Hand-over note, visit to a hospital group's surgical department

They want an endoscope positioning robot arm that hangs on the operating table's side rail, with its own transport cart. Today an assistant holds the camera for hours and the picture shakes. The surgeon will steer by spoken commands through our controller, a separate case that supplies 24 V and 200 W.

What it must do:
- Carry a 10 mm laparoscope with camera, 2 kg in all, and keep its picture level.
- Reach 600 mm in from the rail and move 250 mm up and down, at 40 mm/s or more.
- Not pry at the incision through which the scope passes.
- With the arm stretched, give way to a sideways push of 25 N at the scope, even without power. Staff must also be able to place it by hand after an emergency stop.
- Let the surgeon pull the scope out in one movement, with 40 N at most. Whatever holds the scope is steam sterilised at 134 °C.

Where it goes:
- Rails are 28.6 x 9.5 or 25 x 10 mm, with their top edge 900 to 1,100 mm above the floor. Tables are tilted by up to 10° lengthwise and sideways.
- One nurse moves the arm between cart and table without carrying it. It must be secured to one or the other at every moment.
- Folded on its cart it passes an 800 mm door. Everything together weighs 75 kg at most.

The hospitals' own technicians repair it and pay for the parts, so they want to change a motor or sensor without sending the arm back.

We expect 200 a year. Works cost should stay under 9,000 euros without the controller. Our shop mills, turns, cuts gears, works sheet and assembles. Regular suppliers do castings, mouldings, extrusions, forgings, printed parts, coatings and circuit boards.

# The design

**What the scope asks of the arm**

I allow 3 kg for the upper arm, 0.6 for the elbow, 1.2 for forearm and wrist, and 2 for the scope. Stretched, with the scope 805 mm from the shoulder's axis, they give (2 × 0.805 + 1.2 × 0.64 + 0.6 × 0.43 + 3 × 0.19) × 9.81 = 31 N m. This moment and the 25 N push decide the layout.

| Choice | Taken | Alternative | Why it loses |
|---|---|---|---|
| Arm | Lift, then vertical shoulder and elbow axes | Shoulder that raises the arm | It must hold 31 N m, but should give at 25 N × 0.805 m = 20 N m |
| Wrist | Two free axes; the incision aims the scope | Driven wrist | An error in the incision's position becomes force on the wound; two more drives |
| Elbow drive | Lying in the upper arm | Upright on the elbow | Motor, plate, clutch and coupling stack 186 mm high over the patient |
| Cart lift | Crank and screw | Hydraulic pedal | Seals to service; it can sink under load |
| Column | Extrusion | Milled from solid | An 8.4 kg bar for a 2.5 kg piece |

The links are 380 mm from shoulder to elbow, 90 to the tilt pin and 318 to the wrist's pivot.

**Driven axes, most of which yield to a push**

| Axis | Needs | Has |
|---|---|---|
| Lift, 300 mm | 32 N plus friction | 150 N motor; slip hub set to half as much again as the need, 160 N at most |
| Shoulder | 5.4 N m at 10° of lean | 10 N m rated, slips at 16.6 |
| Elbow | 2 N m at 10° of lean | 6 N m rated, slips at 7.3 |
| Scope roll | 0.3 N m | 0.12 N m motor, 30:1 worm |

- **Lift.** The moving 11.4 kg weigh 112 N, and an 80 N gas spring carries most of that. Without it, the arm would press 80 N harder on whatever it comes down on. The 12 x 5 ball screw does 50 mm/s at 600 rpm, with the motor at 1,200 of its 3,000. Two blocks 49 mm apart take 31 / 0.049 = 0.63 kN each, against a rating of 4.61.
- **Shoulder.** A 5 N m gear motor drives a 13:48 spur pair. Its friction coupling is set to 4.5 N m, so the joint gives at 4.5 × 48/13 = 16.6 N m. The two 6005 bearings, 24 mm apart, carry 31 / 0.024 = 1.3 kN each.
- **Elbow.** A 3 N m gear motor drives a 1.5:1 bevel box and a 16:28 belt. At slip the belt pulls 7.35 N m / 22.3 mm = 330 N. Each span is tensioned to 180 N, so the slack one stays loaded. Bearings 40 mm apart straddle the pulley.

Motor brakes hold all three joints without power. Spring-engaged clutches let a button free shoulder and elbow. Their supply rail stays live after a stop. From it, a second button in the column's foot opens the lift's brake while it is held: 0.5 A for the clutches, 0.3 for the brake and 0.1 for the sensors stay within the rail's 1 A.

**Tilted tables and the patient's belly**

The column swings ±15° on its mount, so it can be set upright when the table tilts lengthwise. Otherwise a freed arm would run downhill with 5.4 / 0.805 = 7 N. An M8 clamping lever on a needle bearing presses plate and spine on a brake lining at 94 mm radius. With 4 N m on the lever that gives 4.8 kN × 0.4 × 0.094 m = 180 N m, and about half when wet. A knob, turned with 2 N m, would hold only 45 N m wet.

The forearm tilts by hand, so that it clears the belly. Three Ø3 pins lock it in a ring of thirteen holes. If the lift comes down on an obstacle with 190 N, the most that its slip hub allows, each pin sees 190 × 0.335 / (3 × 0.0095) = 2.2 kN, or about 310 MPa in shear, which hardened pins bear. The steps are 28°, and the lift makes up the height between them.

**A holder that survives steam**

The roll motor stays in the forearm. A floating shaft through the hollow pivot drives a worm in the holder, and one thumb screw frees the holder. Bushes are PEEK, and nothing in the holder is glued or greased. The scope sits in a collar held by six 5 N magnets, so it comes out at 30 N plus friction and the weight that the pull lifts. The collar is 430 stainless because it must be magnetic.

**Handing over between cart and rail**

A Tr16 x 4 screw raises the arm by 300 mm. Its slope, 4 / (π × 14) = 0.09, is only just self-locking; friction in the bronze thrust bush helps.

Each of two clamps has a fixed hook and a jaw that its knob swings behind the rail. While a clamp is open, a bolt locks the arm in the cart's slotted flange. The bolt leaves after 7.5 of the screw's 9.5 mm. The cradle then drops 42 mm to come clear.

**Making 200 a year under the cost aim**

The cost aim rules out casting and moulding tools. Only the spine's simple die pays.

| Pieces | Material | Process and what it asks |
|---|---|---|
| Base plate, deck | 6061 | Milled plate; grooves hold the panels without screws along their edges |
| Ballast | S235 | Laser cut, 12 mm |
| Panels, mast, shroud, column cover | 5052 | Laser cut; most are bent or rolled |
| Column spine | 6063 | Extruded; rail groove and drive seats milled in one set-up |
| Lift tube | 6061 | Drawn tube, ends faced, anodised |
| Mount, upper arm, forearm, covers | 6061 | Milled; the upper arm's 4.2 mm corners suit an 8 mm cutter |
| Elbow block, knuckle, roll spindle | 7075 | Milled or turned |
| Jaws, push pins, clamp knobs | Stainless 420 | Milled or turned, hardened |
| Shoulder and elbow shafts, gear, pinion | 42CrMo4 | Turned; teeth hobbed and hardened |
| Scope holder; worm; wheel | Stainless 303; phosphor bronze; acetal | Milled; turned; hobbed |

The lift rail is only 9.5 mm high, which leaves the Ø100 tube 1 mm of clearance; one 11 mm high would touch it.

Motors, clutches, couplings, bevel boxes, screws, rail, belts, bearings, sensors and castors are bought.

**Cable, assembly and repair**

One cable enters the column's foot. A flat cable rolls behind the carriage, and round harnesses pass through the hollow joints. They part at three plugs that fit those bores: Ø10 through the shoulder's 11, Ø5 through the wrist's 6.

The cart is built from the base up. The column takes rail, carriage and screw, then the tube, into which the shoulder drive is lowered. The upper arm, elbow and forearm follow as sub-assemblies. For repairs the covers unscrew. With the upper arm off, the carriage's plug parted, and the gas spring's nut and the tube's upper screws undone, the shoulder drive lifts out of the tube with its head.

**Check against the brief**

- **Payload 2 kg:** met by bearings and drives on the figures above; not yet shown for the scope-roll wheel, whose flanks have hardly any margin (see the trade-offs) and whose wear is to be tested.
- **Level picture:** met, by ±180° of scope roll, while the 2 kg lie within 0.3 / (2 × 9.81) = 15 mm of the scope's axis.
- **Reach:** met with the forearm level, 805 − 81 = 724 mm from the rail, and at one notch of tilt, 470 + 335 × cos 28° − 81 = 685 mm. Two notches leave about 580, for nearer work.
- **Up and down:** met, 300 mm at 50 mm/s.
- **Incision:** missed; the drag is to be tested. The wrist is free, but its drag and any imbalance of scope and camera fall on the incision: 2 N m if the 2 kg lie 100 mm off a free axis. The holder needs an adjustable counterweight, 2 kg at 100 mm in that case, which a stronger gas spring must bear, and each free axis a brake that closes only while the scope is out, lest the weight swing down on the patient. Their room, above the belly and in the forearm, is still to be checked.
- **25 N push:** met stretched on a level table, where the elbow gives at 17 N. To be tested uphill at 10°: 22 N, to which the friction of belt and bevel box adds. The counterweight adds 2 × 9.81 × sin 10° = 3.4 N, which is too much: the elbow must slip at 5.3 N m instead of 7.3, for (5.3 + 2) / 0.425 + 3.4 = 21 N before friction. Folded tight, the shoulder alone needs over 60 N.
- **Placing by hand after a stop:** met, sideways by the release buttons, and in height while the button in the column's foot is held. It draws on the clutches' rail, as a stop cuts the brakes' own. Staff then bear up to 32 N, plus friction on the way up.
- **Scope release:** met for a level scope while the hand bears its weight, about 30 N; otherwise friction in the short bushes adds to it. Missed for an upright one of 2 kg, whose weight makes it up to 50 N. Three magnets must go, for 15 + 20 = 35 N, and a latch under the pulling hand hold the scope.
- **Steam at 134 °C:** to be tested, above all the acetal wheel.
- **Rail height:** met, 886 to 1,138 mm.
- **Rail section:** met, both fit the hook's 10.5 mm gap; the knob's screw reaches 1.6 mm past the pad to take up the 1 or 0.5 mm left.
- **Tilt:** met, ±15° lengthwise by the swing; sideways by shoulder and elbow torque, though a freed arm then runs downhill with 7 N, or 10 with the counterweight.
- **One nurse:** met, but a rail at 1,100 mm takes about 66 turns up and 12 back down.
- **Always secured:** met between cart and rail. When the bolt leaves, the jaw overlaps the back of the 28.6 mm rail by about 5 mm, and that of the 25 mm rail by about 1.6. A bolt 1 mm shorter would leave about 0.4 mm of screw before the jaw gets behind the 25 mm rail. Missed if both knobs are turned in away from a table: nothing blocks them, and the arm then only rests in the cart's slots. Missed too if both are turned out on a table without the cart: the arm then only hangs on its hooks. Each clamp needs an interlock that frees its knob inward only on a rail, outward only on the cart; how it feels for them is to be worked out.
- **Door:** met, about 720 mm with the castors turned outward.
- **Mass:** not yet shown. The estimate as modelled is 72 kg with the cables; to be summed again with what is still to come, which may add 3 at most, and then weighed. The counterweight takes 2. Base and ballast plate widen only at the castors, for 4 kg; over their whole length, by 120 x 660 mm, they would take 11. A hollow in the base plate under the cabinet saves 2.
- **Supply:** met as modelled, 24 V × (1.2 + 2 × 2.5 + 0.2 for the motors + 0.6 + 0.5 + 0.1) A = 182 W at peak, if the controller holds the motors to these currents. The free axes' brakes must fit into the rest.
- **Repair on site:** to be tested. The lift motor and the boards unscrew. The shoulder's and elbow's clutches are bonded to their motors' shafts, so spare motors come with plate and clutch fitted. The elbow's must slide back 10 mm to leave its coupling, for which the upper arm has a pocket. The small elbow pulley and the bearing under it are bonded too, and are changed with the bevel box. The large pulley and the tilt's bush trap a sensor each. They and the potentiometers' rotors are bonded with a weak compound of about 6 N/mm², which a puller breaks: the pulley holds with π × 17 × 15.5 × 6 = 5 kN, the bush with less than 2. The puller is to come with the arm, but isn't drawn yet; its claws have 2.3 mm round the pulley. Before the pulley, the lower bearing in its recess and the circlip behind that must come off. There the claws have 2.6 mm round the bearing but only 1 mm behind it, which is to be tried.
- **Cost:** not costed. Extrusion, bent sheet and bought drives serve it, but the sum against 9,000 euros is still to be made from suppliers' prices.

Trade-offs, not all acceptable:
- The lift can press with 48 + 32 = 80 N and half its friction, far more than the sideways joints. Its slip hub is set on each finished arm to half as much again as lifting's 32 N plus friction, which is measured there, so that wear doesn't let the arm sink. At the hub's highest setting about 190 N would press; the wrist pivot's bearing would then reach its static rating, and the elbow's come near theirs. The controller stops the lift when encoder and position strip disagree. That doesn't make 80 N acceptable on a patient: the hospitals must say what is, and a closer-matched gas spring or a force sensor must keep the lift to it.
- The swing lock holds about 90 N m when wet, which a test must confirm, as it must that the lining bears the 18 MPa under the lever. The arm with its counterweight asks 31 + 16 = 47, and the column's lean and a blocked lift up to about 30 more.
- Play at the scope is about 2 mm, plus 4 mm for each degree of backlash in the shoulder's gearhead and 3 mm for each in the elbow's. Scope roll loses 1.6°. Whether the picture stays steady with this isn't shown: the gearheads' backlash must be had from their maker, and the picture tried.
- The acetal wheel runs dry at an estimated 80 to 100 MPa. Contact pressure dents acetal from about 1.6 times its tensile yield of 65 MPa, or 104, which leaves hardly any margin. If the flanks dent or wear in the test, the wheel needs larger teeth or a stronger plastic such as PEEK.
- About 135 N sideways on the handle tips the cart when the wheels are blocked and trail inward. For that the castors stand on ears beside the cabinet, where feet can catch on them; 70 mm further in, about 80 N would do. Both hazards stay open: a push higher up, with the cradle raised, tips it sooner. That case must be worked out to IEC 60601-1, and the ears reshaped to suit it and the feet.

**An arm not yet safe over a patient**

The counterweight with its gas spring, brakes and elbow setting, the scope's latch and the clamps' interlock are still to be worked out, and aren't in the model that follows. All of them hold up its release, and so do the lift's press, the scope-roll wheel and the cart's tipping.

design.py (build123d, millimetres) builds the pieces and their assembly, and ends with product, the parts list, where each made piece names the folder of its shop programs. Part 1 of 5:

FILE: design.py
import functools
import math

from build123d import *


# ---------------------------------------------------------------- sizes: cart
BASE_W, BASE_FRONT, BASE_BACK, BASE_TOP, BASE_T, BASE_EDGE = 406, -14, 646, 150, 18, 8
EAR, EARS_Y = 60, (75, 130, 490, 545)  # the base widens only at the castors
NOTCH_Y, NOTCH_ROOT, NOTCH_MOUTH = 470, 36, 82
BALLAST_T, BALLAST_INSET = 12, 6
BALLAST_Z = BASE_TOP - BASE_T - BALLAST_T
BUMPER_Z, BUMPER_H = 106, 24
WHEEL_D, WHEEL_TRAIL, CASTOR_W, HOOD_W = 100, 35, 48, 20
CASTORS = [(233, 38, -91), (-233, 38, -94), (233, 585, -62), (-233, 585, -80)]  # x, y and the way the wheels trail
CABINET_W, CABINET_D, CABINET_R, PANEL_T, PANEL_W = 380, 322, 16, 2.5, 312
GROOVE_W, GROOVE_H, DECK_GROOVE_H = 3, 4, 6
PANEL_ROOM = 2.5  # the deck seats on its posts, and a foam strip takes up the room over the panels
DECK_Z, DECK_T, DECK_LIP, DECK_EDGE, DECK_STEP, TRAY_H, TRAY_RIM = 798, 24, 3, 8, 5, 6, 17
PANEL_Z, PANEL_H = BASE_TOP - GROOVE_H, DECK_Z - BASE_TOP + GROOVE_H + DECK_GROOVE_H - PANEL_ROOM
OPENING_W, OPENING_H, OPENING_Z, OPENING_R = 240, 120, 26, 15
POST_D, POSTS = 16, [(x, y) for x in (-135, 135) for y in (17, 305)]
TUBE_D, TUBE_WALL, FOOT_D, FOOT_T = 28, 2, 38, 3
HANDLE_SPAN, HANDLE_Y, HANDLE_RISE, HANDLE_R = 316, 39, 106, 70
CABLE_POST_Y, CABLE_POST_L, TIP_T = 452, 373, 8
CASE_X, CASE_Y, CASE_TURN, CASE_W, CASE_D, CASE_SEAM, CASE_H = -21, 190, -16, 292, 168, 51, 81
CRANK_Z, CRANK_R, CRANK_TURN, CRANK_SHAFT_D, CRANK_SHAFT_Y, CRANK_SHAFT_L = 758, 96, 11, 12, -28, 386
CART_TRAVEL, CART_LEAD, MAST_Y, ROD_X, ROD_D = 300, 4, 368, 62, 20
MAST_FOOT_T, MAST_HEAD_Z, MAST_HEAD_T, SLIDER_T, SLIDERS_Z = 15, 706, 30, 25, (180, 366)
ROD_Z, ROD_L, BUFFER_H = 160, 556, 15
MAST_W, MAST_REAR, MAST_FACE, MAST_T, MAST_Z, MAST_H = 190, 326, 412, 3, 170, 630
MAST_LID_W, MAST_RELIEF, FINGER_GAP, DOUBLER_T, DOUBLER_H, DOUBLER_Z, DOUBLER_SCREWS = 172, 9, 25, 8, 100, 690, [(x, z) for x in (-78, 78) for z in (700, 780)]
SHROUD_W, SHROUD_FACE, SHROUD_T, SHROUD_FLANGE, SHROUD_Z, SHROUD_H = 210, 420, 2, 20, 166, 344
SHROUD_SCREWS = [(x, z) for x in (-117, 117) for z in (180, 495)]
FOOT_SCREWS, LOBE_SCREWS = [(-30, 400), (30, 400)], [(-125, 530), (125, 530)]
HEAD_SCREWS, SLIDER_SCREWS, BEAM_SCREWS, ARM_SCREWS, FLANGE_SCREWS = (-78, -38, 38, 78), (352, 393), (-55, -25, 25, 55), (427, 457), (556, 574)
MAST_BUFFER_X, MAST_BUFFER_Y, MITRE_A, MITRE_SCREWS, LEAD_NUT_PCD, THRUST_Z = 35, 386, 44, 34, 34, 11
CRADLE_Z, CRADLE_T, CRADLE_X, CRADLE_BEAM, CRADLE_END = 730, 32, 92, 60, 583

# ---------------------------------------------------------------- sizes: rail mount (x along the rail, y up, z toward the table)
HUB_Z, HUB_R, LID_D, LID_T, LID_BOSS, HUB_SCREWS = 836, 45, 75, 5, 50, 28
MOUNT_T, MOUNT_HALF, BAR_LOW, BAR_TOP, PAD_X, PAD_LOW, PAD_TOP, PAD_T = 12, 124, -37, 23, 76, -51, 16, 28
FRAME_R, FRAME_SET, SLOT_R, SWING = 110, 2, 94, 15
LINING_D, LINING_T, THRUST_WASHER_T, THRUST_CAGE_T, INSERT_L = 24, 1.5, 2.75, 2, 8
CLAMP_X, CLAMP_Y, JAW_Y, JAW_Z, JAW_W, JAW_OPEN, PUSH_Y = 102, -4, -17, -5.5, 26, 80, -24.5
RAIL_GAP, RAIL_TOP, RAIL_H = 10.5, 8, 28.6  # table rail, 28.6 x 9.5 or 25 x 10
HOOK_W, HOOK_T, HOOK_LIP, HOOK_RAMP, HOOK_SCREWS, HOOK_SCREW_Z = 46, 11, 5.5, 1.5, (-16.5, -5.5, 5.5, 16.5), -8
HEEL, HEEL_R, JAW_RIDGE, JAW_REACH, JAW_LIP = (-5.6, 3.7), 1.5, 3, 5, RAIL_GAP - JAW_Z
PUSH_D, BOLT_D, BOLT_Z, PUSH_SEAT, KEYHOLE_D, KEYHOLE_THROAT = 6, 11, (-35.5, -26.5), -13.2, 12, 7.5
FLANGE_T, FLANGE_W, FLANGE_TOP, FLANGE_LEAD, SLEEVE_D, SLEEVE_GAP, SLEEVE_THREAD = 8, 34, 14, 10, 19, 8.7, 13
KNOB_D, KNOB_H, KNOB_Z, STUD_L, CLAMP_TRAVEL = 46, 15, -51, 40, 9.5

# ---------------------------------------------------------------- sizes: column (about its axis, heights from the floor)
COLUMN_Y, COLUMN_R, COLUMN_FLAT, COLUMN_CORNER, COLUMN_SEAM = 538, 60, 69, 16, 42
SPINE_Z, SPINE_L, TOP_CAP_T, BOTTOM_CAP_T, COVER_T = 530, 470, 12, 8, 2
CORNER_DISC_D, CORNER_DISC_T, CORNER_DISC_XY = 20, 0.8, (COLUMN_R - COLUMN_CORNER, COLUMN_FLAT - COLUMN_CORNER)
WEB_Y, LEG_X, LEG_Y, LEG_SEAT, RAIL_W, CAP_SCREWS = 60.5, 50, 14, 50.6, 15, [(-48, 55), (48, 55)]
COVER_SCREW_Y, COVER_SCREWS = 30, (545, 730, 915)
LIFT, LIFT_LEAD, SCREW_Y, LIFT_MOTOR_Y, TAKE_UP = 300, 5, 22, -22.6, 1
RAIL_Z, RAIL_L, RAIL_SCREWS, GUIDE_H, BLOCK_H, BLOCKS_Z = 575, 420, range(585, 995, 40), 9.5, 16, (612, 661)
DRIVE_Z, DRIVE_T, DRIVE_SCREWS, MOTOR_SINK, BELT_Z, PULLEY_SCREW_Z, SCREW_TURN = 550, 20, (20, 34), 15, 537, 6.8, -45
CARRIAGE_Z, CARRIAGE_H, CARRIAGE_W, CARRIAGE_WALL = 586, 100, 86, 8.5
SPRING_NUT_SINK, CARRIAGE_PLUG = 8, (14, 646)
SPRING_XY, RIBBON_XY, BUFFER_LOW, BUFFER_HIGH, FOOT_BOLTS = (-29, 22), (30, 22), (34, 8), (37, 43), [(x, y) for x in (-15, 15) for y in (7, 32)]
STRIP_X, WIPER_Z, LIMIT_X, LIMITS_Z, NUT_PCD = -22, 636, -34, (592, 980), 32
GLAND_XY, SOCKET_XY, BOARD_XY, COLUMN_BOARD, COLUMN_BOARD_HOLES = (11, 48), (41, 38), (-33, 8), (32, 74), [(0, -33), (0, 33)]
RELEASE_XY = (35, 0)  # the button that opens the lift's brake
LIFT_TUBE_D, LIFT_TUBE_WALL, LIFT_TUBE_Z, LIFT_TUBE_L, TUBE_SCREWS, TUBE_SCREW_IN = 100, 4, 689, 329, (5, 175, 270), 7
LIFT_TUBE_BORE = LIFT_TUBE_D - 2 * LIFT_TUBE_WALL
TOP_CAP_BORE, RING_GROOVE_D, RING_GROOVE_H, RING_LAND = 104, 107, 4, 1.5  # the wiper ring's closed groove
RING_GROOVE_Z = TOP_CAP_T - RING_LAND - RING_GROOVE_H

# ---------------------------------------------------------------- sizes: shoulder
HEAD_Z, HEAD_H, HEAD_EDGE, GEAR_ROOM, HEAD_BEARINGS, HEAD_RING, SHOULDER_STOP_R = 953, 75, 8, 76, (988, 1012), 27, 28
GEAR_M, PINION_N, GEAR_N, GEAR_SHIFT, GEAR_Z, GEAR_W, BACKLASH = 0.8, 13, 48, 0.4, 966, 12, 0.01
PINION_Y, PINION_SEAT = -GEAR_M * (PINION_N + GEAR_N) / 2, 8.01  # the bearings' seat is 8 m6
GEAR_PLATE_Z, GEAR_PLATE_T, GEAR_PLATE_PCD, STANDOFFS, STANDOFF_L = 943, 12, 84, [(-25, -13), (25, -13)], 60
MESH_TRIM, BRACKET_GAP, PINION_SCREWS, PINION_BUSH, JOURNAL_ROOT = 0.2, 14.4, [(-11.6, -2.3), (11.6, -2.3)], (5, 7, 5), 0.5
SHAFT_Z, SHAFT_BORE, SHOULDER_PCD, GEAR_BORE, SHOULDER_NUT_H = 936, 11, 35, 22, 9.6
KEY_W, KEY_L, KEY_Z, KEY_SINK, KEY_RISE = 6, 20, 41.5, 3.5, 2.8  # DIN 6885
MOUNT_PLATE_T, MOTOR_L, MOTOR_PCD, SHOULDER_MOTOR_L, SHOULDER_MOTOR_PCD = 6, 128.5, 28, 149, 32
CLUTCH_EAR, CLUTCH_L, SLIP_L, SLIP_GRIP, SLIP_SCREWS, POT_EAR, SMALL_POT_EAR = 20.5, 25, 26, 12, (4, 22), 19, 12.5
SHOULDER_RANGE, SHOULDER_POSE = 150, 17

# ---------------------------------------------------------------- sizes: upper arm (x toward the elbow, z from its underside)
ARM_Z, ARM_L, ARM_W, ARM_H, ARM_WALL, SHOULDER_R, NECK_H = 1037, 380, 54, 33, 3.5, 33, 8
BULGE_X, BLEND_X, ARM_COVER_H, ARM_COVER_X, ARM_EDGE, BELLY_H, BELLY_COVER_T = 44, 68, 12, 299, 6, 12, 4
BELT_C, BELT_W, SMALL_PULLEY_N, BIG_PULLEY_N, BEVEL_RATIO = 89.5, 15, 16, 28, 1.5  # the belt's middle is level with the arm's underside
BEVEL_X, DRIVE_AXIS_Z, BEVEL_FACE, SHELF_Z, SHELF_T, BEVEL_SCREWS = ARM_L - BELT_C, 22, 16, 9, 5, [(x, y) for x in (-3, 11) for y in (-19.5, 19.5)]
BEVEL_FOOT, CAM_D, CAM_Y, SHELF_TOP, BELLY_WALL, BELLY_RECESS, CAGE_GAP = 16.5, 9, 11, SHELF_Z + SHELF_T, 3, 2.5, 32.6
CLUTCH_X, CAM_X = BEVEL_X - BEVEL_FACE - 2 * TAKE_UP - SLIP_L - CLUTCH_L, BEVEL_X + BEVEL_FOOT + CAM_D / 2
ARM_COVER_SCREWS, BELLY_SCREWS, BRACKET_SCREWS, RISER_X, ARM_PLUG_X = [(x, y) for x in (72, 264) for y in (-19.5, 19.5)], [(327, -9), (327, 9)], (-9, 9), 316.5, 50
ELBOW_BEARINGS, ELBOW_SEAT_Z, ELBOW_BOSS_Z, ELBOW_FLANGE_Z, ELBOW_BORE, ELBOW_PCD, RETAINER_T, ELBOW_STOP_R = (-9, 31), 22.5, 39.5, 40, 8, 29, 1.5, 23
BRIDGE_Z, BRIDGE_T, BRIDGE_REAR, BRIDGE_SCREWS, BRIDGE_DOWELS, POST_R = -9.2, 5, -48, [(-42, -9), (-42, 9)], [(-32, -9), (-32, 9)], 4.7  # about the elbow
PULLEY_SEAT_Z, PULLEY_TOP, ELBOW_KEY_W, ELBOW_KEY_L, ELBOW_KEY_Z, ELBOW_KEY_FLOOR = -1, 14.5, 5, 14, 6.8, 5.5
CAP_H, CAP_THREAD, ELBOW_RANGE = 7, 11, 143

# ---------------------------------------------------------------- sizes: elbow block (x toward the forearm)
BLOCK_Z, BLOCK_SEAM, BLOCK_TOP, BLOCK_NOSE, BLOCK_TAPER, BLOCK_EDGE, BLOCK_CAP_SCREWS = 34, 52, 74, 72, 60, 8, [(44, -10), (44, 10)]
TILT_X, TILT_Z, KNUCKLE_R, FORK_IN, FORK_OUT, TILT_RANGE, BLOCK_SCREW_X = 90, 30, 16, 11, 19, 60, 48
INDEX_R, INDEX_N, LOCK_STROKE, LOCK_DISC_T, TONGUE, TILT_STOP_R, TILT_STOP_AT = 9.5, 13, 4, 4.5, 10.8, 15.5, 145
TILT_SPRING_L, TILT_PIN_D, FOREARM_PLUG_X, CHANNEL_Z = 10, 7.99, 22, 47
HARNESS_Z, HARNESS_SLOT_W, HARNESS_SLOT_X, HARNESS_SLOT_Z, SADDLE_R, LINER_X = 9.5, 7, 8.5, -8, 7.6, (6, 13)  # in the knuckle
TILT_POSE = 360 / INDEX_N  # one notch above level

# ---------------------------------------------------------------- sizes: forearm (x from the tilt pin, z out of the nose's flat)
NECK_D, NECK_X, NECK_END, FLARE_END, FORE_W, FORE_R = 36, 22, 62, 90, 44, 17
SWELL_X, SWELL_END, HEAD_Z_LOW, CROWN_X, CROWN_END, CROWN_Z = 208, 230, -40, 240, 249, 25
STEP_X, WRIST_X, WRIST_Z, TIP_X, FLAT_Z, TIP_R, STEP_R = 274, 318, -5, 338, -3, 6, 4  # FLAT_Z and the nose's other heights count from WRIST_Z
ROOM_W, LEDGE_Z, TRENCH_W, HOUSING_X, HOUSING_L, STOP_R, STOP_X, ROLL_BEARINGS = 35.2, -7, 23, 100, 55, 14.2, 96.5, (102, 147.5)
HOUSING_SCREWS, ROLL_SPRING_X = [(x, y) for x in (114, 140) for y in (-14.2, 14.2)], ROLL_BEARINGS[0] - 0.55
REAR_COVER_SCREWS, FORE_COVER_SCREWS = ([(x, y) for y in (-14, 14)] for x in (152, 226))
SIDE_SCREW, VENT_Z = (258, -20), 12
NOSE_SCREWS, BUTTON_X, LAMP_X, BUTTON_Z = [(x, y) for x in (283, 329) for y in (-14.2, 14.2)], 242, 297, -17
WRIST_BOARD, WRIST_BOARD_X, WRIST_BOARD_HOLES, ROLL_MOTOR_Z, ROLL_EARS = (56, 34), 192, [(-24, -13.7), (24, 13.7)], -25.5, [(-28, -9), (-28, 9)]
WORM_M, WORM_D, WORM_L, WORM_PLAY, WORM_BORE, COLLAR_N, ROLL_RATIO, MAGNET_PCD = 0.8, 9, 14, 0.08, 11, 30, 67, 36
SCOPE_D, SCOPE_Z, HOLDER_Z, HOLDER_R, HOLDER_Y = 10, 40, -2.35, 22.5, (-11.5, 11)  # the scope passes 5 above the forearm's crown
PIVOT_BEARING, PIVOT_BEARING_Z, PIVOT_BOSS_Z, PIVOT_SCREW_Y, PIVOT_STOP_Z, PIVOT_STOP_R = (15, 26, 5), -9.5, -14, 15.2, -12.2, 9.3
PIVOT_TOP, PIVOT_BORE, PIVOT_FLAT, HOLDER_KEY_Z, HOLDER_SCREW_Z = 12, 5.8, 4, 0.7, 6
SCOPE_X, HOLDER_TOP = (WORM_D + WORM_M * COLLAR_N) / 2, SCOPE_Z + HOLDER_R
WORM_HELIX = math.degrees(math.atan(WORM_M / WORM_D))
ROLL_POSE, ROLL_RANGE, PIVOT_RANGE = 30, 167.8, 90

# ---------------------------------------------------------------- frames of the links, as they stand
UP, DOWN, RIGHT, LEFT, BACK, FRONT = (0, 0, 1), (0, 0, -1), (1, 0, 0), (-1, 0, 0), (0, 1, 0), (0, -1, 0)
COLUMN = Pos(0, COLUMN_Y, 0)
MOUNT_Y = COLUMN_Y + COLUMN_FLAT + MOUNT_T
MOUNT = Location(Plane((0, MOUNT_Y, HUB_Z), x_dir=LEFT, z_dir=BACK))
ARM = Pos(0, COLUMN_Y, ARM_Z) * Rot(0, 0, SHOULDER_POSE)
BLOCK = ARM * Pos(ARM_L, 0, 0) * Rot(0, 0, -ELBOW_RANGE)
KNUCKLE = BLOCK * Pos(TILT_X, 0, TILT_Z) * Rot(0, -TILT_POSE, 0)
FORE = KNUCKLE * Rot(ROLL_POSE - 90, 0, 0)
WRIST = FORE * Pos(WRIST_X, 0, WRIST_Z)

# ---------------------------------------------------------------- materials, threads and features
ALU, HARD_ALU, SHEET_ALU, PROFILE_ALU = "aluminium 6061-T6", "aluminium 7075-T6", "aluminium 5052-H32", "aluminium 6063-T6"
STEEL, ALLOY, STAINLESS, BRONZE = "mild steel S235", "alloy steel 42CrMo4", "stainless steel 303", "phosphor bronze"
POWDER, BLACK, SATIN, BRIGHT = "#2a2a2c paint", "#1d1d20 anodised aluminium", "#b9b9b6 anodised aluminium", "stainless steel"
PITCH = {2: 0.4, 2.5: 0.45, 3: 0.5, 4: 0.7, 5: 0.8, 6: 1, 8: 1.25, 10: 1.5, 12: 1.75}
CLEAR = {2: 2.4, 2.5: 2.9, 3: 3.4, 4: 4.5, 5: 5.5, 6: 6.6, 8: 9}
CAP_HEAD = {2: 3.8, 2.5: 4.5, 3: 5.5, 4: 7, 5: 8.5, 6: 10, 8: 13}
LEAD_IN, EDGE_BREAK, BORING_STOCK, REAMER_ROOM = 0.4, 0.3, 0.5, 0.6
RUN_OUT, SHORT_RUN_OUT = 3, 1.6  # pitches of drilled hole under a blind thread; the short one where little metal lies beyond
CUT, KEEP = Mode.SUBTRACT, Mode.INTERSECT
HANGING = (Align.CENTER, Align.CENTER, Align.MAX)
building = []  # the piece in hand: its holes, and whether they are cut


def piece(**entry):
    """Marks a piece's function with its entry for the product. make_x() gives the piece, make_x.blank() the piece before it is drilled, make_x.holes() its holes."""

    def mark(function):
        @functools.cache
        def build(drilled):
            building.append({"drilled": drilled, "holes": []})
            return function(), building.pop()["holes"]

        make = functools.wraps(function)(lambda: build(True)[0])
        make.blank, make.holes, make.entry = (lambda: build(False)[0]), (lambda: build(True)[1]), entry
        return make

    return mark


def finished():
    """False while a blank is built: it has no teeth yet."""
    return building[-1]["drilled"]


def made(material, finish, **more):
    return piece(material=material, finish=finish, **more)


def bought(name, material, finish, grams, **more):
    return piece(bought=name, material=material, finish=finish, grams=grams, **more)


def at(x, y, z, way=UP, across=None):
    """A place whose z points the given way: out of a face, or from a screw's tip to its head."""
    return Location(Plane((x, y, z), x_dir=across or (BACK if abs(way[0]) > 0.99 else RIGHT if way[0] == 0 else UP), z_dir=way))


def each(points, z, way=UP):
    return [at(x, y, z, way) for x, y in points]


def ring(d, count, start=0, centre=(0, 0)):
    """Points on a bolt circle."""
    turns = [math.radians(start + 360 * k / count) for k in range(count)]
    return [(centre[0] + d / 2 * math.cos(t), centre[1] + d / 2 * math.sin(t)) for t in turns]


def square(side, centre=(0, 0)):
    return ring(side * math.sqrt(2), 4, 45, centre)


def both(x, y):
    return [(-x, y), (x, y)]


def radial(d, z, angles):
    """Places on a cylinder, pointing outward."""
    return [Rot(0, 0, a) * at(d / 2, 0, z, RIGHT) for a in angles]


def outline(*corners):
    """A face from its corners (x, y) or (x, y, radius)."""
    with BuildSketch() as sketch:
        points = [c[:2] for c in corners]
        turn = sum(a[0] * b[1] - b[0] * a[1] for a, b in zip(points, points[1:] + points[:1]))
        Polygon(*(points if turn > 0 else points[::-1]), align=None)
        for x, y, radius in (c for c in corners if len(c) == 3):
            fillet(sketch.vertices().sort_by_distance((x, y, 0))[0], radius)
    return sketch.sketch


def mirrored(*half):
    """All corners of an outline that is symmetric about y, from those of its right half."""
    return [*half, *[(-c[0], *c[1:]) for c in reversed(half)]]


def slab(x0, x1, y0, y1, z0, z1, r=0, mode=Mode.ADD):
    """A block, or a pocket, with upright corners of radius r."""
    corner = (r,) if r else ()
    prism(outline((x0, y0, *corner), (x1, y0, *corner), (x1, y1, *corner), (x0, y1, *corner)), z0, z1, mode)


def prism(face, start, end, mode=Mode.ADD, plane=Plane.XY):
    """Extrudes a face that is drawn on the plane, between two offsets from it."""
    extrude(plane.offset(start) * face, amount=end - start, dir=plane.z_dir, mode=mode)


def disc(d, z0, z1, mode=Mode.ADD, centre=(0, 0), plane=Plane.XY):
    with Locations(plane * Pos(*centre, z1)):
        Cylinder(d / 2, z1 - z0, align=HANGING, mode=mode)


def turned(*steps, bore=(), edge=LEAD_IN, mode=Mode.ADD, plane=Plane.XY):
    """Revolves a stepped shaft about z: steps and bore are rows (diameter, from, to). Its outer corners get lead-in chamfers."""
    points = [(d / 2, z) for d, *ends in steps for z in ends]
    points += [(d / 2, z) for d, *ends in bore for z in ends][::-1]
    if not bore or bore[0][1] > steps[0][1]:
        points += [(0, points[-1][1]), (0, steps[0][1])]
    elif bore[-1][2] < steps[-1][2]:
        points[2 * len(steps):2 * len(steps)] = [(0, steps[-1][2]), (0, bore[-1][2])]
    corners = []
    for before, here, after in zip(points[-1:] + points, points, points[1:] + points[:1]):
        a, b = Vector(*before) - Vector(*here), Vector(*after) - Vector(*here)
        if edge and here[0] > 0 and b.cross(a).Z > 0 and min(a.length, b.length) > 2.9 * edge:
            corners += [tuple(Vector(*here) + v.normalized() * edge)[:2] for v in (a, b)]
        else:
            corners.append(here)
    revolve(plane * Plane.XZ.location * outline(*corners), Axis(plane.origin, plane.z_dir), mode=mode)


def hole(places, d, depth, through=False, **kind):
    """Cuts a hole at each place, along its -z, and notes it for the machines."""
    building[-1]["holes"] += [dict(at=p.position, along=-Plane(p).z_dir, d=d, depth=depth, through=through, **kind) for p in places]
    rows = [(d / 2, 0), (d / 2, -depth)]
    if "tap" in kind:
        core, run_out = (d - kind["pitch"]) / 2, kind.get("run_out", RUN_OUT) * kind["pitch"]
        rows += [] if through else [(core, -depth), (core, -depth - run_out)]
    if kind.get("reamed") and not through:
        rows += [(d / 2 - 0.1, -depth), (d / 2 - 0.1, -depth - REAMER_ROOM)]
    if "sink" in kind:
        rows[:1] = [(kind["sink"] / 2, 0), (d / 2, (d - kind["sink"]) / 2)]
    if "counterbore" in kind:
        wide, deep = kind["counterbore"]
        rows[:1] = [(wide / 2, 0), (wide / 2, -deep), (d / 2, -deep)]
    if not finished():
        rows = [((d - BORING_STOCK) / 2, 0), ((d - BORING_STOCK) / 2, -depth)] if kind.get("bored") else []
    if rows:
        cutter = Solid.revolve((Plane.XZ * outline((0, 0), *rows, (0, rows[-1][1]))).face(), 360, Axis.Z)
        add([p * cutter for p in places], mode=CUT)


def tapped(places, m, depth, through=False, pitch=None, **more):
    hole(places, m, depth, through, tap=m, pitch=pitch or PITCH[m], **more)


def clearance(places, m, depth, sunk=0, countersunk=False):
    """Through holes for screws of size m; sunk is the depth of a counterbore."""
    head = {"counterbore": (CAP_HEAD[m] + (1 if m > 4 else 0.5), sunk)} if sunk else {"sink": 2.24 * m + 0.2} if countersunk else {}
    hole(places, CLEAR[m], depth, True, **head)


def reamed(places, d, depth, through=False):
    hole(places, d, depth, through, reamed=True)


def seat(places, d, depth, through=False):
    """A bored seat, H7, with its lead-in."""
    hole(places, d, depth, through, bored=True, sink=d + 2 * LEAD_IN)


def male(d, pitch, z0, z1, axis=UP):
    return {"male": True, "d": d, "pitch": pitch, "from": [a * z0 for a in axis], "to": [a * z1 for a in axis]}


def female(d, pitch, z0, z1):
    return {**male(d, pitch, z0, z1), "male": False}


def end_edges(part, axis=Axis.Z, which=-1):
    """The rim of the highest (or lowest) face."""
    return part.faces().filter_by(axis).sort_by(axis)[which].outer_wire().edges()


def brushed(sheet, thickness):
    """Breaks the cut edges of a sheet on both faces; the flat is brushed before it is bent and coated."""
    def is_square(edge):
        first, second = (face.normal_at(edge @ 0.5) for face in sheet.faces() if edge in face.edges())
        return abs(first.dot(second)) < 0.5

    chamfer([edge for edge in sheet.edges() if edge.length > thickness + 0.1 and is_square(edge)], EDGE_BREAK)


def gear_outline(module, teeth, shift=0, backlash=BACKLASH):
    """Involute teeth, 20 degrees; a tooth stands on +x."""
    pitch, alpha = module * teeth / 2, math.radians(20)
    base, tip, root = pitch * math.cos(alpha), pitch + module * (1 + shift), pitch - module * (1.25 - shift)
    involute = lambda r: math.tan(t := math.acos(min(base / r, 1))) - t
    half = lambda r: (module * (math.pi / 2 + 2 * shift * math.tan(alpha)) - backlash) / (2 * pitch) + involute(pitch) - involute(r)
    polar = lambda r, t: (r * math.cos(t), r * math.sin(t))
    radii = [root + (tip - root) * k / 4 for k in range(5)]
    edges = []
    for turn, next_turn in ((2 * math.pi * k / teeth, 2 * math.pi * (k + 1) / teeth) for k in range(teeth)):
        rising, falling = [polar(r, turn - half(r)) for r in radii], [polar(r, turn + half(r)) for r in radii[::-1]]
        edges += [Edge.make_spline([Vector(p) for p in rising]), Edge.make_line(rising[-1], falling[0]),
                  Edge.make_spline([Vector(p) for p in falling]), Edge.make_line(falling[-1], polar(root, next_turn - half(root)))]
    return Face(Wire(edges))


# ================================================================ cart
def base_outline(inset=0):
    side, ear = BASE_W / 2, BASE_W / 2 + EAR
    half = outline(*mirrored((ear, BASE_FRONT, 24), (ear, EARS_Y[0], 30), (side, EARS_Y[1], 30), (side, EARS_Y[2], 30), (ear, EARS_Y[3], 30), (ear, BASE_BACK, 66),
                             (NOTCH_MOUTH, BASE_BACK, 62), (NOTCH_ROOT, NOTCH_Y, 42)))
    return Face(half.face().outer_wire().offset_2d(-inset)) if inset else half


def panel_groove(y, z0, z1, mode=CUT):
    """The groove in which the four panels stand, about the cabinet's middle at y."""
    play = (GROOVE_W - PANEL_T) / 2
    with BuildSketch() as groove:
        with Locations((0, y)):
            RectangleRounded(CABINET_W + 2 * play, CABINET_D + 2 * play, CABINET_R + play)
            RectangleRounded(CABINET_W + 2 * play - 2 * GROOVE_W, CABINET_D + 2 * play - 2 * GROOVE_W, CABINET_R + play - GROOVE_W, mode=CUT)
    prism(groove.sketch, z0, z1, mode)


BASE_BOLTS = POSTS + both(ROD_X, MAST_Y) + FOOT_SCREWS


@made(ALU, POWDER)
def make_base_plate():
    with BuildPart() as plate:
        prism(base_outline(), 0, BASE_T)
        fillet(end_edges(plate), BASE_EDGE)
        panel_groove(CABINET_D / 2, BASE_T - GROOVE_H, BASE_T)
        clearance(each(BASE_BOLTS, 0, DOWN), 8, BASE_T)
        tapped(each(LOBE_SCREWS, 0, DOWN), 8, 10)
        hole(each([c[:2] for c in CASTORS], 0, DOWN), 13, 4)  # for the ends of the castors' stems
        slab(-160, 160, 80, 275, 0, 12, 20, CUT)  # hollow under the cabinet, which saves 2 kg
    return plate.part


def ballast_outline():
    with BuildSketch() as sketch:
        add(base_outline(BALLAST_INSET))
        add(outline(*mirrored((135, 62, 30), (172, 105, 30), (172, 280, 25))), mode=CUT)
        for side in (-1, 1):
            add(outline(*[(side * x, y, 15) for x, y in ((90, 330), (172, 330), (172, 505), (90, 505))]), mode=CUT)
    return sketch.sketch


@made(STEEL, POWDER)
def make_ballast_plate():
    with BuildPart() as plate:
        prism(ballast_outline(), 0, BALLAST_T)
        chamfer(plate.edges().filter_by(Plane.XY), EDGE_BREAK)  # brushed
        clearance(each(BASE_BOLTS + LOBE_SCREWS, 0, DOWN), 8, BALLAST_T)
        tapped(each([c[:2] for c in CASTORS], BALLAST_T), 12, BALLAST_T, True)
    return plate.part


@bought("bumper strip 24 x 5, cut to length", "rubber", "#3a3a3c rubber", 390)
def make_bumper():
    with BuildPart() as strip:
        prism(base_outline(1), 0, BUMPER_H)
        fillet(end_edges(strip, which=0), 2)
        prism(base_outline(BALLAST_INSET), 0, BUMPER_H, CUT)
    return strip.part


CASTOR = "twin-wheel castor 100, M12 x 15, brake, 80 kg"
AXLE_Z = WHEEL_D / 2 - BALLAST_Z
AXLE = Plane((WHEEL_TRAIL, 0, AXLE_Z), x_dir=RIGHT, z_dir=BACK)


@bought(CASTOR, "zinc steel", "zinc steel", 90, threads=[male(12, 1.75, 0, 15)])
def make_castor_stem():
    with BuildPart() as stem:
        turned((14, -48, -44), (11, -44, -14), (26, -14, 0), (12, 0, 15))
    return stem.part


@bought(CASTOR, "PA6", "#161616 plastic", 230)
def make_castor_hood():
    with BuildPart() as hood:
        half, rim = CASTOR_W / 2, HOOD_W / 2
        turned((87, -half, 2 - half), (82, 2 - half, -rim), (WHEEL_D - 3, -rim, rim), (82, rim, half - 2), (87, half - 2, half), edge=0.6, plane=AXLE)
        disc(HOOD_W - 0.6, AXLE_Z, -14.1)
        slab(WHEEL_TRAIL + 40, WHEEL_TRAIL + 57, -8, 8, AXLE_Z + 8, AXLE_Z + 12, 2)  # brake pedal
        turned((14.1, -48.1, -43.9), (11.1, -43.9, -14), edge=0, mode=CUT)
    return hood.part


@bought(CASTOR, "TPU", "#77777a plastic", 40)
def make_castor_wheel():
    with BuildPart() as wheel:
        inner, outer = HOOD_W / 2 + 0.2, CASTOR_W / 2
        turned((WHEEL_D, inner, outer), bore=[(82.2, inner, outer - 2.1), (87.3, outer - 2.1, outer)], edge=0)
        fillet(wheel.edges().filter_by(GeomType.CIRCLE).group_by(SortBy.RADIUS)[-1], 3)
    return wheel.part


def channel(width, y0, y1, t, r):
    """The section of a sheet bent to a U that is open toward y0; r is the outer radius."""
    half = width / 2
    return outline(*mirrored((half - t, y1 - t, r - t), (half - t, y0), (half, y0), (half, y1, r)))


@made(SHEET_ALU, POWDER)
def make_side_panel():
    """Its face is at y = 0; both ends wrap round the cabinet's corners."""
    with BuildPart() as panel:
        prism(channel(CABINET_D, (PANEL_W - CABINET_W) / 2 + 0.4, 0, PANEL_T, CABINET_R), 0, PANEL_H)
        prism(Pos(0, OPENING_Z + OPENING_H / 2) * side_opening(), -1, PANEL_T + 1, CUT, Plane.XZ)
        brushed(panel, PANEL_T)
    return panel.part


def side_opening():
    return outline(*mirrored((OPENING_W / 2, -OPENING_H / 2, OPENING_R), (OPENING_W / 2, OPENING_H / 2, OPENING_R)))


@made(SHEET_ALU, POWDER)
def make_front_panel():
    with BuildPart() as panel:
        slab(-PANEL_W / 2, PANEL_W / 2, 0, PANEL_H, 0, PANEL_T)
        brushed(panel, PANEL_T)
        reamed([at(0, CRANK_Z - PANEL_Z, PANEL_T)], 14, PANEL_T, True)
    return panel.part


@made(SHEET_ALU, POWDER)
def make_rear_panel():
    with BuildPart() as panel:
        slab(-PANEL_W / 2, PANEL_W / 2, 0, PANEL_H, 0, PANEL_T)
        brushed(panel, PANEL_T)
        hole([at(0, CRANK_Z - PANEL_Z, PANEL_T)], 16, PANEL_T, True)
        clearance([at(x, MAST_HEAD_Z + MAST_HEAD_T / 2 - PANEL_Z, 0, DOWN) for x in HEAD_SCREWS], 6, PANEL_T)
        hole([at(x, z - PANEL_Z, PANEL_T) for x, z in SHROUD_SCREWS], 5.4, PANEL_T, True)
    return panel.part


@made(ALU, "aluminium")
def make_corner_post():
    with BuildPart() as post:
        disc(POST_D, 0, DECK_Z - BASE_TOP)
        tapped([at(0, 0, 0, DOWN), at(0, 0, DECK_Z - BASE_TOP)], 8, 22)
    return post.part


@made(ALU, POWDER)
def make_deck():
    half, front, back = CABINET_W / 2 + DECK_LIP, -DECK_LIP, CABINET_D + DECK_LIP
    tray, island_x, island_y = half - TRAY_RIM, HANDLE_SPAN / 2 - 25, HANDLE_Y + 25
    with BuildPart() as deck:
        slab(-half, half, front, back, DECK_STEP, DECK_T, CABINET_R + DECK_LIP)
        fillet(end_edges(deck), DECK_EDGE)
        slab(1 - half, half - 1, front + 1, back - 1, 0, DECK_STEP, CABINET_R + DECK_LIP - 1)
        rim = mirrored((island_x, front + TRAY_RIM, 12), (island_x, island_y, 24), (tray, island_y, 12), (tray, back - TRAY_RIM, 12))
        prism(outline(*rim), DECK_T - TRAY_H, DECK_T, CUT)
        slab(-170, 170, 70, 285, 0, 13, 15, CUT)
        panel_groove(CABINET_D / 2, 0, DECK_GROOVE_H)
        clearance(each(both(HANDLE_SPAN / 2, HANDLE_Y), 0, DOWN), 8, DECK_T)
        tapped(each(POSTS, 0, DOWN), 8, 10)
    return deck.part


@bought("self-adhesive closed-cell EPDM foam strip 3 x 4, cut to length", "foam", "black foam", 2)
def make_panel_strip():
    """It lies in the deck's groove and presses the panels down into the base's, so that they don't rattle. It is drawn as fitted, squeezed from 4 to the room over the panels."""
    with BuildPart() as strip:
        panel_groove(CABINET_D / 2, -PANEL_ROOM, 0, Mode.ADD)
    return strip.part


@made(STEEL, POWDER)
def make_handle():
    with BuildPart() as handle:
        with BuildLine(Plane.XZ) as path:
            FilletPolyline((-HANDLE_SPAN / 2, 0), (-HANDLE_SPAN / 2, HANDLE_RISE), (HANDLE_SPAN / 2, HANDLE_RISE), (HANDLE_SPAN / 2, 0), radius=HANDLE_R)
        with BuildSketch():
            with Locations((-HANDLE_SPAN / 2, 0)):
                Circle(TUBE_D / 2)
                Circle(TUBE_D / 2 - TUBE_WALL, mode=CUT)
        sweep(path=path.line)
    return handle.part


@made(STEEL, POWDER)
def make_tube_foot():
    with BuildPart() as foot:
        turned((FOOT_D, 0, FOOT_T), (TUBE_D - 2 * TUBE_WALL - 0.15, FOOT_T, 18))
        tapped([at(0, 0, 18)], 8, 18, True)
    return foot.part


@made(STEEL, POWDER)
def make_cable_post():
    with BuildPart() as post:
        turned((TUBE_D, 0, CABLE_POST_L), bore=[(TUBE_D - 2 * TUBE_WALL, 0, CABLE_POST_L)], edge=0)
    return post.part


@made(STEEL, POWDER)
def make_post_tip():
    with BuildPart() as tip:
        turned((TUBE_D - 2 * TUBE_WALL - 0.15, -10, 0), (TUBE_D, 0, TIP_T), edge=0)
        fillet(end_edges(tip), 4)
        turned((8, TIP_T - 2, TIP_T + 11))
    return tip.part


@made(ALU, POWDER)
def make_mast_foot():
    with BuildPart() as foot:
        slab(-103, 103, CABINET_D + 1 - MAST_Y, 432 - MAST_Y, 0, MAST_FOOT_T, 10)
        seat(each(both(ROD_X, 0), MAST_FOOT_T), ROD_D + 0.02, BASE_TOP + MAST_FOOT_T - ROD_Z)
        clearance(each(both(ROD_X, 0), ROD_Z - BASE_TOP), 8, ROD_Z - BASE_TOP)
        tapped([at(x, y - MAST_Y, MAST_FOOT_T) for x, y in FOOT_SCREWS], 8, MAST_FOOT_T, True)
        tapped(each(both(MAST_BUFFER_X, MAST_BUFFER_Y - MAST_Y), MAST_FOOT_T), 6, MAST_FOOT_T, True)
    return foot.part


@made("hardened shaft steel", "ground steel")
def make_guide_rod():
    with BuildPart() as rod:
        disc(ROD_D, 0, ROD_L)
        tapped([at(0, 0, 0, DOWN), at(0, 0, ROD_L)], 8, 18)
    return rod.part


@made(ALU, "aluminium")
def make_mast_head():
    socket = ROD_Z + ROD_L - MAST_HEAD_Z
    with BuildPart() as head:
        slab(-86, 86, CABINET_D - MAST_Y, 31, 0, MAST_HEAD_T, 3)
        disc(26, THRUST_Z, MAST_HEAD_T, CUT)
        seat([at(0, 0, THRUST_Z)], 18, THRUST_Z, True)
        seat(each(both(ROD_X, 0), 0, DOWN), ROD_D + 0.02, socket)
        clearance(each(both(ROD_X, 0), MAST_HEAD_T), 8, MAST_HEAD_T - socket, sunk=9)
        clearance(each(square(MITRE_SCREWS), 0, DOWN), 4, MAST_HEAD_T)
        tapped(each(both(MAST_BUFFER_X, MAST_BUFFER_Y - MAST_Y), 0, DOWN), 6, 12)
        tapped([at(x, CABINET_D - MAST_Y, MAST_HEAD_T / 2, FRONT) for x in HEAD_SCREWS], 6, 14)
    return head.part


@made(ALU, "aluminium")
def make_mast_slider():
    half = MAST_W / 2 - MAST_T
    with BuildPart() as slider:
        slab(-half, half, -28, 36, 0, SLIDER_T, 3)
        seat(each(both(ROD_X, 0), SLIDER_T), 26, SLIDER_T, True)
        seat([at(0, 0, SLIDER_T)], 24.1, SLIDER_T, True)
        tapped(each(ring(LEAD_NUT_PCD, 4, 45), 0, DOWN), 5, 12)
        tapped([at(side * half, y - MAST_Y, SLIDER_T / 2, (side, 0, 0)) for side in (-1, 1) for y in SLIDER_SCREWS], 6, 11)
    return slider.part


@made(SHEET_ALU, POWDER)
def make_mast():
    """A channel with a folded lid, which ends a finger's width short of the deck; its face is at y = 0."""
    depth, flat = MAST_FACE - MAST_REAR, MAST_W / 2 - 2 * MAST_T
    with BuildPart() as mast:
        prism(channel(MAST_W, -depth, 0, MAST_T, 2 * MAST_T), 0, MAST_H)
        slab(-flat, flat, -MAST_T, 0, MAST_H - MAST_RELIEF, MAST_H, mode=CUT)
        low, top = MAST_H - MAST_RELIEF, MAST_H
        lid = outline((0, low), (0, top, 2 * MAST_T), (FINGER_GAP - depth, top), (FINGER_GAP - depth, top - MAST_T), (-MAST_T, top - MAST_T, MAST_T), (-MAST_T, low))
        prism(lid, -MAST_LID_W / 2, MAST_LID_W / 2, plane=Plane.YZ)
        brushed(mast, MAST_T)
        clearance([at(side * MAST_W / 2, y - MAST_FACE, z + SLIDER_T / 2 - MAST_Z, (side, 0, 0)) for side in (-1, 1) for y in SLIDER_SCREWS for z in SLIDERS_Z], 6, MAST_T)
        clearance([at(x, -MAST_T, CRADLE_Z + CRADLE_T / 2 - MAST_Z, FRONT) for x in BEAM_SCREWS], 8, MAST_T)
        clearance([at(x, 0, z - MAST_Z, BACK) for x, z in DOUBLER_SCREWS], 6, MAST_T)
    return mast.part


@made(ALU, "aluminium")
def make_mast_doubler():
    """It spreads the cradle's moment over the mast's face."""
    with BuildPart() as doubler:
        slab(-MAST_LID_W / 2, MAST_LID_W / 2, -DOUBLER_T, 0, 0, DOUBLER_H)
        clearance([at(x, -DOUBLER_T, CRADLE_Z + CRADLE_T / 2 - DOUBLER_Z, FRONT) for x in BEAM_SCREWS], 8, DOUBLER_T)
        tapped([at(x, 0, z - DOUBLER_Z, BACK) for x, z in DOUBLER_SCREWS], 6, DOUBLER_T, True)
    return doubler.part


@bought("rubber strip 40 x 2, cut to length", "rubber", "#2a2a2c rubber", 17)
def make_finger_guard():
    with BuildPart() as strip:
        slab(-MAST_LID_W / 2, MAST_LID_W / 2, 0, 40, -2, 0)
    return strip.part


@made(SHEET_ALU, POWDER)
def make_mast_shroud():
    """A hat section; its face is at y = 0."""
    half, t, rear = SHROUD_W / 2, SHROUD_T, CABINET_D - SHROUD_FACE
    with BuildPart() as shroud:
        section = mirrored((half - t, -t, t), (half - t, rear, 2 * t), (half + SHROUD_FLANGE, rear), (half + SHROUD_FLANGE, rear + t), (half, rear + t, t), (half, 0, 2 * t))
        prism(outline(*section), 0, SHROUD_H)
        brushed(shroud, t)
        clearance([at(x, rear + t, z - SHROUD_Z, BACK) for x, z in SHROUD_SCREWS], 4, t)
    return shroud.part


@made("steel C45", "zinc steel")
def make_crank_shaft():
    with BuildPart() as shaft:
        disc(CRANK_SHAFT_D, 0, CRANK_SHAFT_L)
        for start, end in ((0, 20), (CRANK_SHAFT_L - 30, CRANK_SHAFT_L)):
            slab(5, 7, -6, 6, start, end, mode=CUT)  # flats for the set screws
    return shaft.part


CRANK = "crank handle 100, bore 12, with fold-away grip"


@bought(CRANK, "aluminium", POWDER, 130)
def make_crank_arm():
    """z points to the user, from the shaft's end; the arm lies along y."""
    with BuildSketch() as face:
        Circle(17)
        with Locations((0, CRANK_R)):
            Circle(14)
        add(outline(*mirrored((17, 0), (14, CRANK_R))))
    with BuildPart() as arm:
        prism(face.sketch, -10, 6)
        fillet(end_edges(arm), 3)
        disc(30, -22, -10)
        slab(-9.5, 9.5, 19, CRANK_R + 10, -7, 6, 6, CUT)
        disc(CRANK_SHAFT_D + 0.03, -22, 0, CUT)
        disc(4.1, -12, 12, CUT, (CRANK_R, 1), Plane.YZ)
        tapped([at(17, 0, -5, RIGHT)], 5, 12, True)
    return arm.part


@bought(CRANK, "stainless steel 304", "#e4e4e0 polished steel", 8)
def make_crank_cap():
    with BuildPart() as cap:
        turned((26, 6, 8), edge=0.6)
    return cap.part


@bought(CRANK, "stainless steel 304", BRIGHT, 12)
def make_crank_pivot():
    """z runs from its pin toward the hub."""
    with BuildPart() as pivot:
        revolve(Plane.XZ * outline((0, -5), (5.5, -5, 3), (5.5, 5, 3), (2.5, 5), (2.5, 40), (0, 40)), Axis.Z)
        disc(4, -11.9, 11.9, plane=Plane.YZ)
        disc(4, -6, -3.5, CUT, plane=Plane.XZ)
    return pivot.part


@bought(CRANK, "bakelite", "#0e0e0e plastic", 23)
def make_crank_grip():
    with BuildPart() as grip:
        revolve(Plane.XZ * outline((2.5, 9), (6.5, 9, 1.5), (7.8, 58, 3), (0, 58), (0, 40), (2.5, 40)), Axis.Z)
    return grip.part


MITRE = "bevel gearbox 1 to 1, 44 mm cube, hollow shafts"


def bevel_wheel(apex, way, slope, near, far):
    """The pitch cone of a wheel in a bought gearbox, between two distances from its apex on z."""
    rim = [(length * slope - 0.1, apex + way * length) for length in (near, far)]
    revolve(Plane.XZ * outline((0, rim[0][1]), *rim, (0, rim[1][1])), Axis.Z)


@bought(MITRE, "aluminium", "grey paint", 200)
def make_mitre_box():
    """Its foot is on z = 0, the output below, the input toward -y."""
    with BuildPart() as box:
        slab(-MITRE_A / 2, MITRE_A / 2, -MITRE_A / 2, MITRE_A / 2, 0, MITRE_A, 2)
        turned((14.1, 0, 7.9), (29, 7.9, 16), edge=0, mode=CUT)
        turned((29, 6, 14.1), (18.1, 14.1, 22), edge=0, mode=CUT, plane=Plane.XZ.shift_origin((0, 0, MITRE_A / 2)))
        tapped(each(square(MITRE_SCREWS), 0, DOWN), 4, 12)
    return box.part


@bought(MITRE, "steel C45", "bright steel", 60)
def make_mitre_input():
    with BuildPart() as shaft:
        bevel_wheel(0, 1, 1, 8, 14)
        turned((18, 14, 22.1), (26, 22.1, 38), edge=0)
        disc(CRANK_SHAFT_D + 0.03, 10, 38, CUT)
        tapped([at(13, 0, 31, RIGHT)], 5, 8, True)
    return shaft.part

@bought(MITRE, "steel C45", "bright steel", 22)
def make_mitre_output():
    with BuildPart() as shaft:
        disc(14, 0, 8)
        bevel_wheel(MITRE_A / 2, -1, 1, 8, 14)
        prism(d_shape(8.02, 3.01), 0, 13, CUT)
    return shaft.part


def d_shape(d, flat):
    """A round with one flat, which lies at x = flat."""
    with BuildSketch() as sketch:
        Circle(d / 2)
        with Locations((flat + d / 2, 0)):
            Rectangle(d, d, mode=CUT)
    return sketch.sketch


LEAD_SCREW = "lead screw Tr16 x 4, 385 long, with flanged bronze nut"


@bought(LEAD_SCREW, "steel C45", "bright steel", 520, threads=[male(10, 1, THRUST_Z + 5, 27)])
def make_lead_screw():
    """z = 0 is the underside of the mast head."""
    with BuildPart() as screw:
        turned((16, -385, THRUST_Z - 9.2), (11.98, THRUST_Z - 9.2, THRUST_Z + 3), (10, THRUST_Z + 3, 27))
        prism(d_shape(8, 3), 27, 42)
    return screw.part


@bought(LEAD_SCREW, "bronze", "bronze", 150)
def make_lead_nut():
    with BuildPart() as nut:
        turned((44, -10, 0), (24, 0, 24), bore=[(16.06, -10, 24)])
        clearance(each(ring(LEAD_NUT_PCD, 4, 45), -10, DOWN), 5, 10)
    return nut.part


@made(ALU, POWDER)
def make_cradle_beam():
    with BuildPart() as beam:
        slab(-CRADLE_X, CRADLE_X, 0, CRADLE_BEAM, 0, CRADLE_T)
        tapped([at(x, 0, CRADLE_T / 2, FRONT) for x in BEAM_SCREWS], 8, 19)
        tapped([at(side * CRADLE_X, y - MAST_FACE, CRADLE_T / 2, (side, 0, 0)) for side in (-1, 1) for y in ARM_SCREWS], 8, 19)
        clearance([at(0, CABLE_POST_Y - MAST_FACE, 0, DOWN)], 8, CRADLE_T)
    return beam.part


@made(ALU, POWDER)
def make_cradle_arm():
    with BuildPart() as arm:
        slab(0, CRADLE_T, 0, CRADLE_END - MAST_FACE, -CRADLE_T / 2, CRADLE_T / 2)
        clearance([at(CRADLE_T, y - MAST_FACE, 0, RIGHT) for y in ARM_SCREWS], 8, CRADLE_T, sunk=9)
        clearance([at(CLAMP_X - CRADLE_X, y - MAST_FACE, CRADLE_T / 2) for y in FLANGE_SCREWS], 6, CRADLE_T)
    return arm.part


@made(ALU, POWDER)
def make_cart_flange():
    """y = 0 is the face that the mount's pad leans on. The pad stands on the ledge, the sleeve lies in the slot, and the push pin's bolt locks in the keyhole."""
    hub = HUB_Z - CRADLE_Z - CRADLE_T
    ledge, top, half = hub + PAD_LOW, hub + FLANGE_TOP, SLEEVE_D / 2 + 0.3
    lead, taper, flare = top - FLANGE_LEAD, 3, 4  # the lead-in takes up so much of the cart's parking error
    with BuildPart() as flange:
        side = outline((-48, 0), (6, 0), (24, 12), (24, ledge), (0, ledge), (0, lead, 8), (-taper, top), (taper - FLANGE_T, top), (-FLANGE_T, lead, 8), (-FLANGE_T, 40, 6), (-48, 12))
        prism(side, -FLANGE_W / 2, FLANGE_W / 2, plane=Plane.YZ)
        with BuildSketch() as slot:
            add(outline(*mirrored((half, hub + CLAMP_Y), (half, lead), (half + flare, top), (half + flare, top + 1))))
            add(outline(*mirrored((KEYHOLE_THROAT / 2, hub + PUSH_Y), (KEYHOLE_THROAT / 2, hub + CLAMP_Y))))
            for y, radius in ((CLAMP_Y, half), (PUSH_Y, KEYHOLE_D / 2)):
                with Locations((0, hub + y)):
                    Circle(radius)
        prism(slot.sketch, 0, 16, CUT, Plane.XZ)
        tapped([at(0, y - MOUNT_Y + PAD_T, 0, DOWN) for y in FLANGE_SCREWS], 6, 10)
    return flange.part


CASE = "blow-moulded accessory case 290 x 170 x 80"


def case_half(rows):
    """A shell through rows (inset, z); the last row is its open rim."""
    for wall, mode in ((0, Mode.ADD), (3, CUT)):
        floor = math.copysign(wall, rows[-1][1] - rows[0][1])
        faces = [Plane.XY.offset(z + floor * (k == 0)) * outline(*mirrored(*[(CASE_W / 2 - i - wall, s * (CASE_D / 2 - i - wall), 9 - wall) for s in (-1, 1)])) for k, (i, z) in enumerate(rows)]
        loft(faces, ruled=True, mode=mode)


@bought(CASE, "HDPE", "#1c1c1c plastic", 520, prop=True)
def make_case_bottom():
    with BuildPart() as bottom:
        case_half([(10, 0), (3, CASE_SEAM - 7), (0, CASE_SEAM - 6), (0, CASE_SEAM)])
        front = -CASE_D / 2
        grip = outline(*mirrored((36, -27, 4), (36, 2), (44, 2), (44, -37, 9)))
        prism(grip, -3.5, 3.5, plane=Plane(Pos(0, front + 2, 40) * Rot(50, 0, 0)))
        for side in (-1, 1):
            slab(*sorted((side * 44.5, side * 53)), front - 3, front + 6, 26, CASE_SEAM - 7, 1.5)  # the handle's lugs
            slab(*sorted((side * 1.5, side * 32)), front - 1.5, front + 5.5, 34, CASE_SEAM - 7, 1)  # sliding latches
    return bottom.part


@bought(CASE, "HDPE", "#2c2c2e plastic", 380, prop=True)
def make_case_lid():
    with BuildPart() as lid:
        case_half([(8, CASE_H), (3, CASE_SEAM + 7), (0, CASE_SEAM + 6), (0, CASE_SEAM + 1.5), (1.5, CASE_SEAM)])
        slab(-60, 60, -16, 24, CASE_H - 1.5, CASE_H, 3, CUT)
    return lid.part


# ================================================================ rail mount
def arc_slot(radius, width, middle, half_angle):
    with BuildSketch() as slot:
        SlotArc(CenterArc((0, 0), radius, middle - half_angle, 2 * half_angle, mode=Mode.PRIVATE), width)
    return slot.sketch
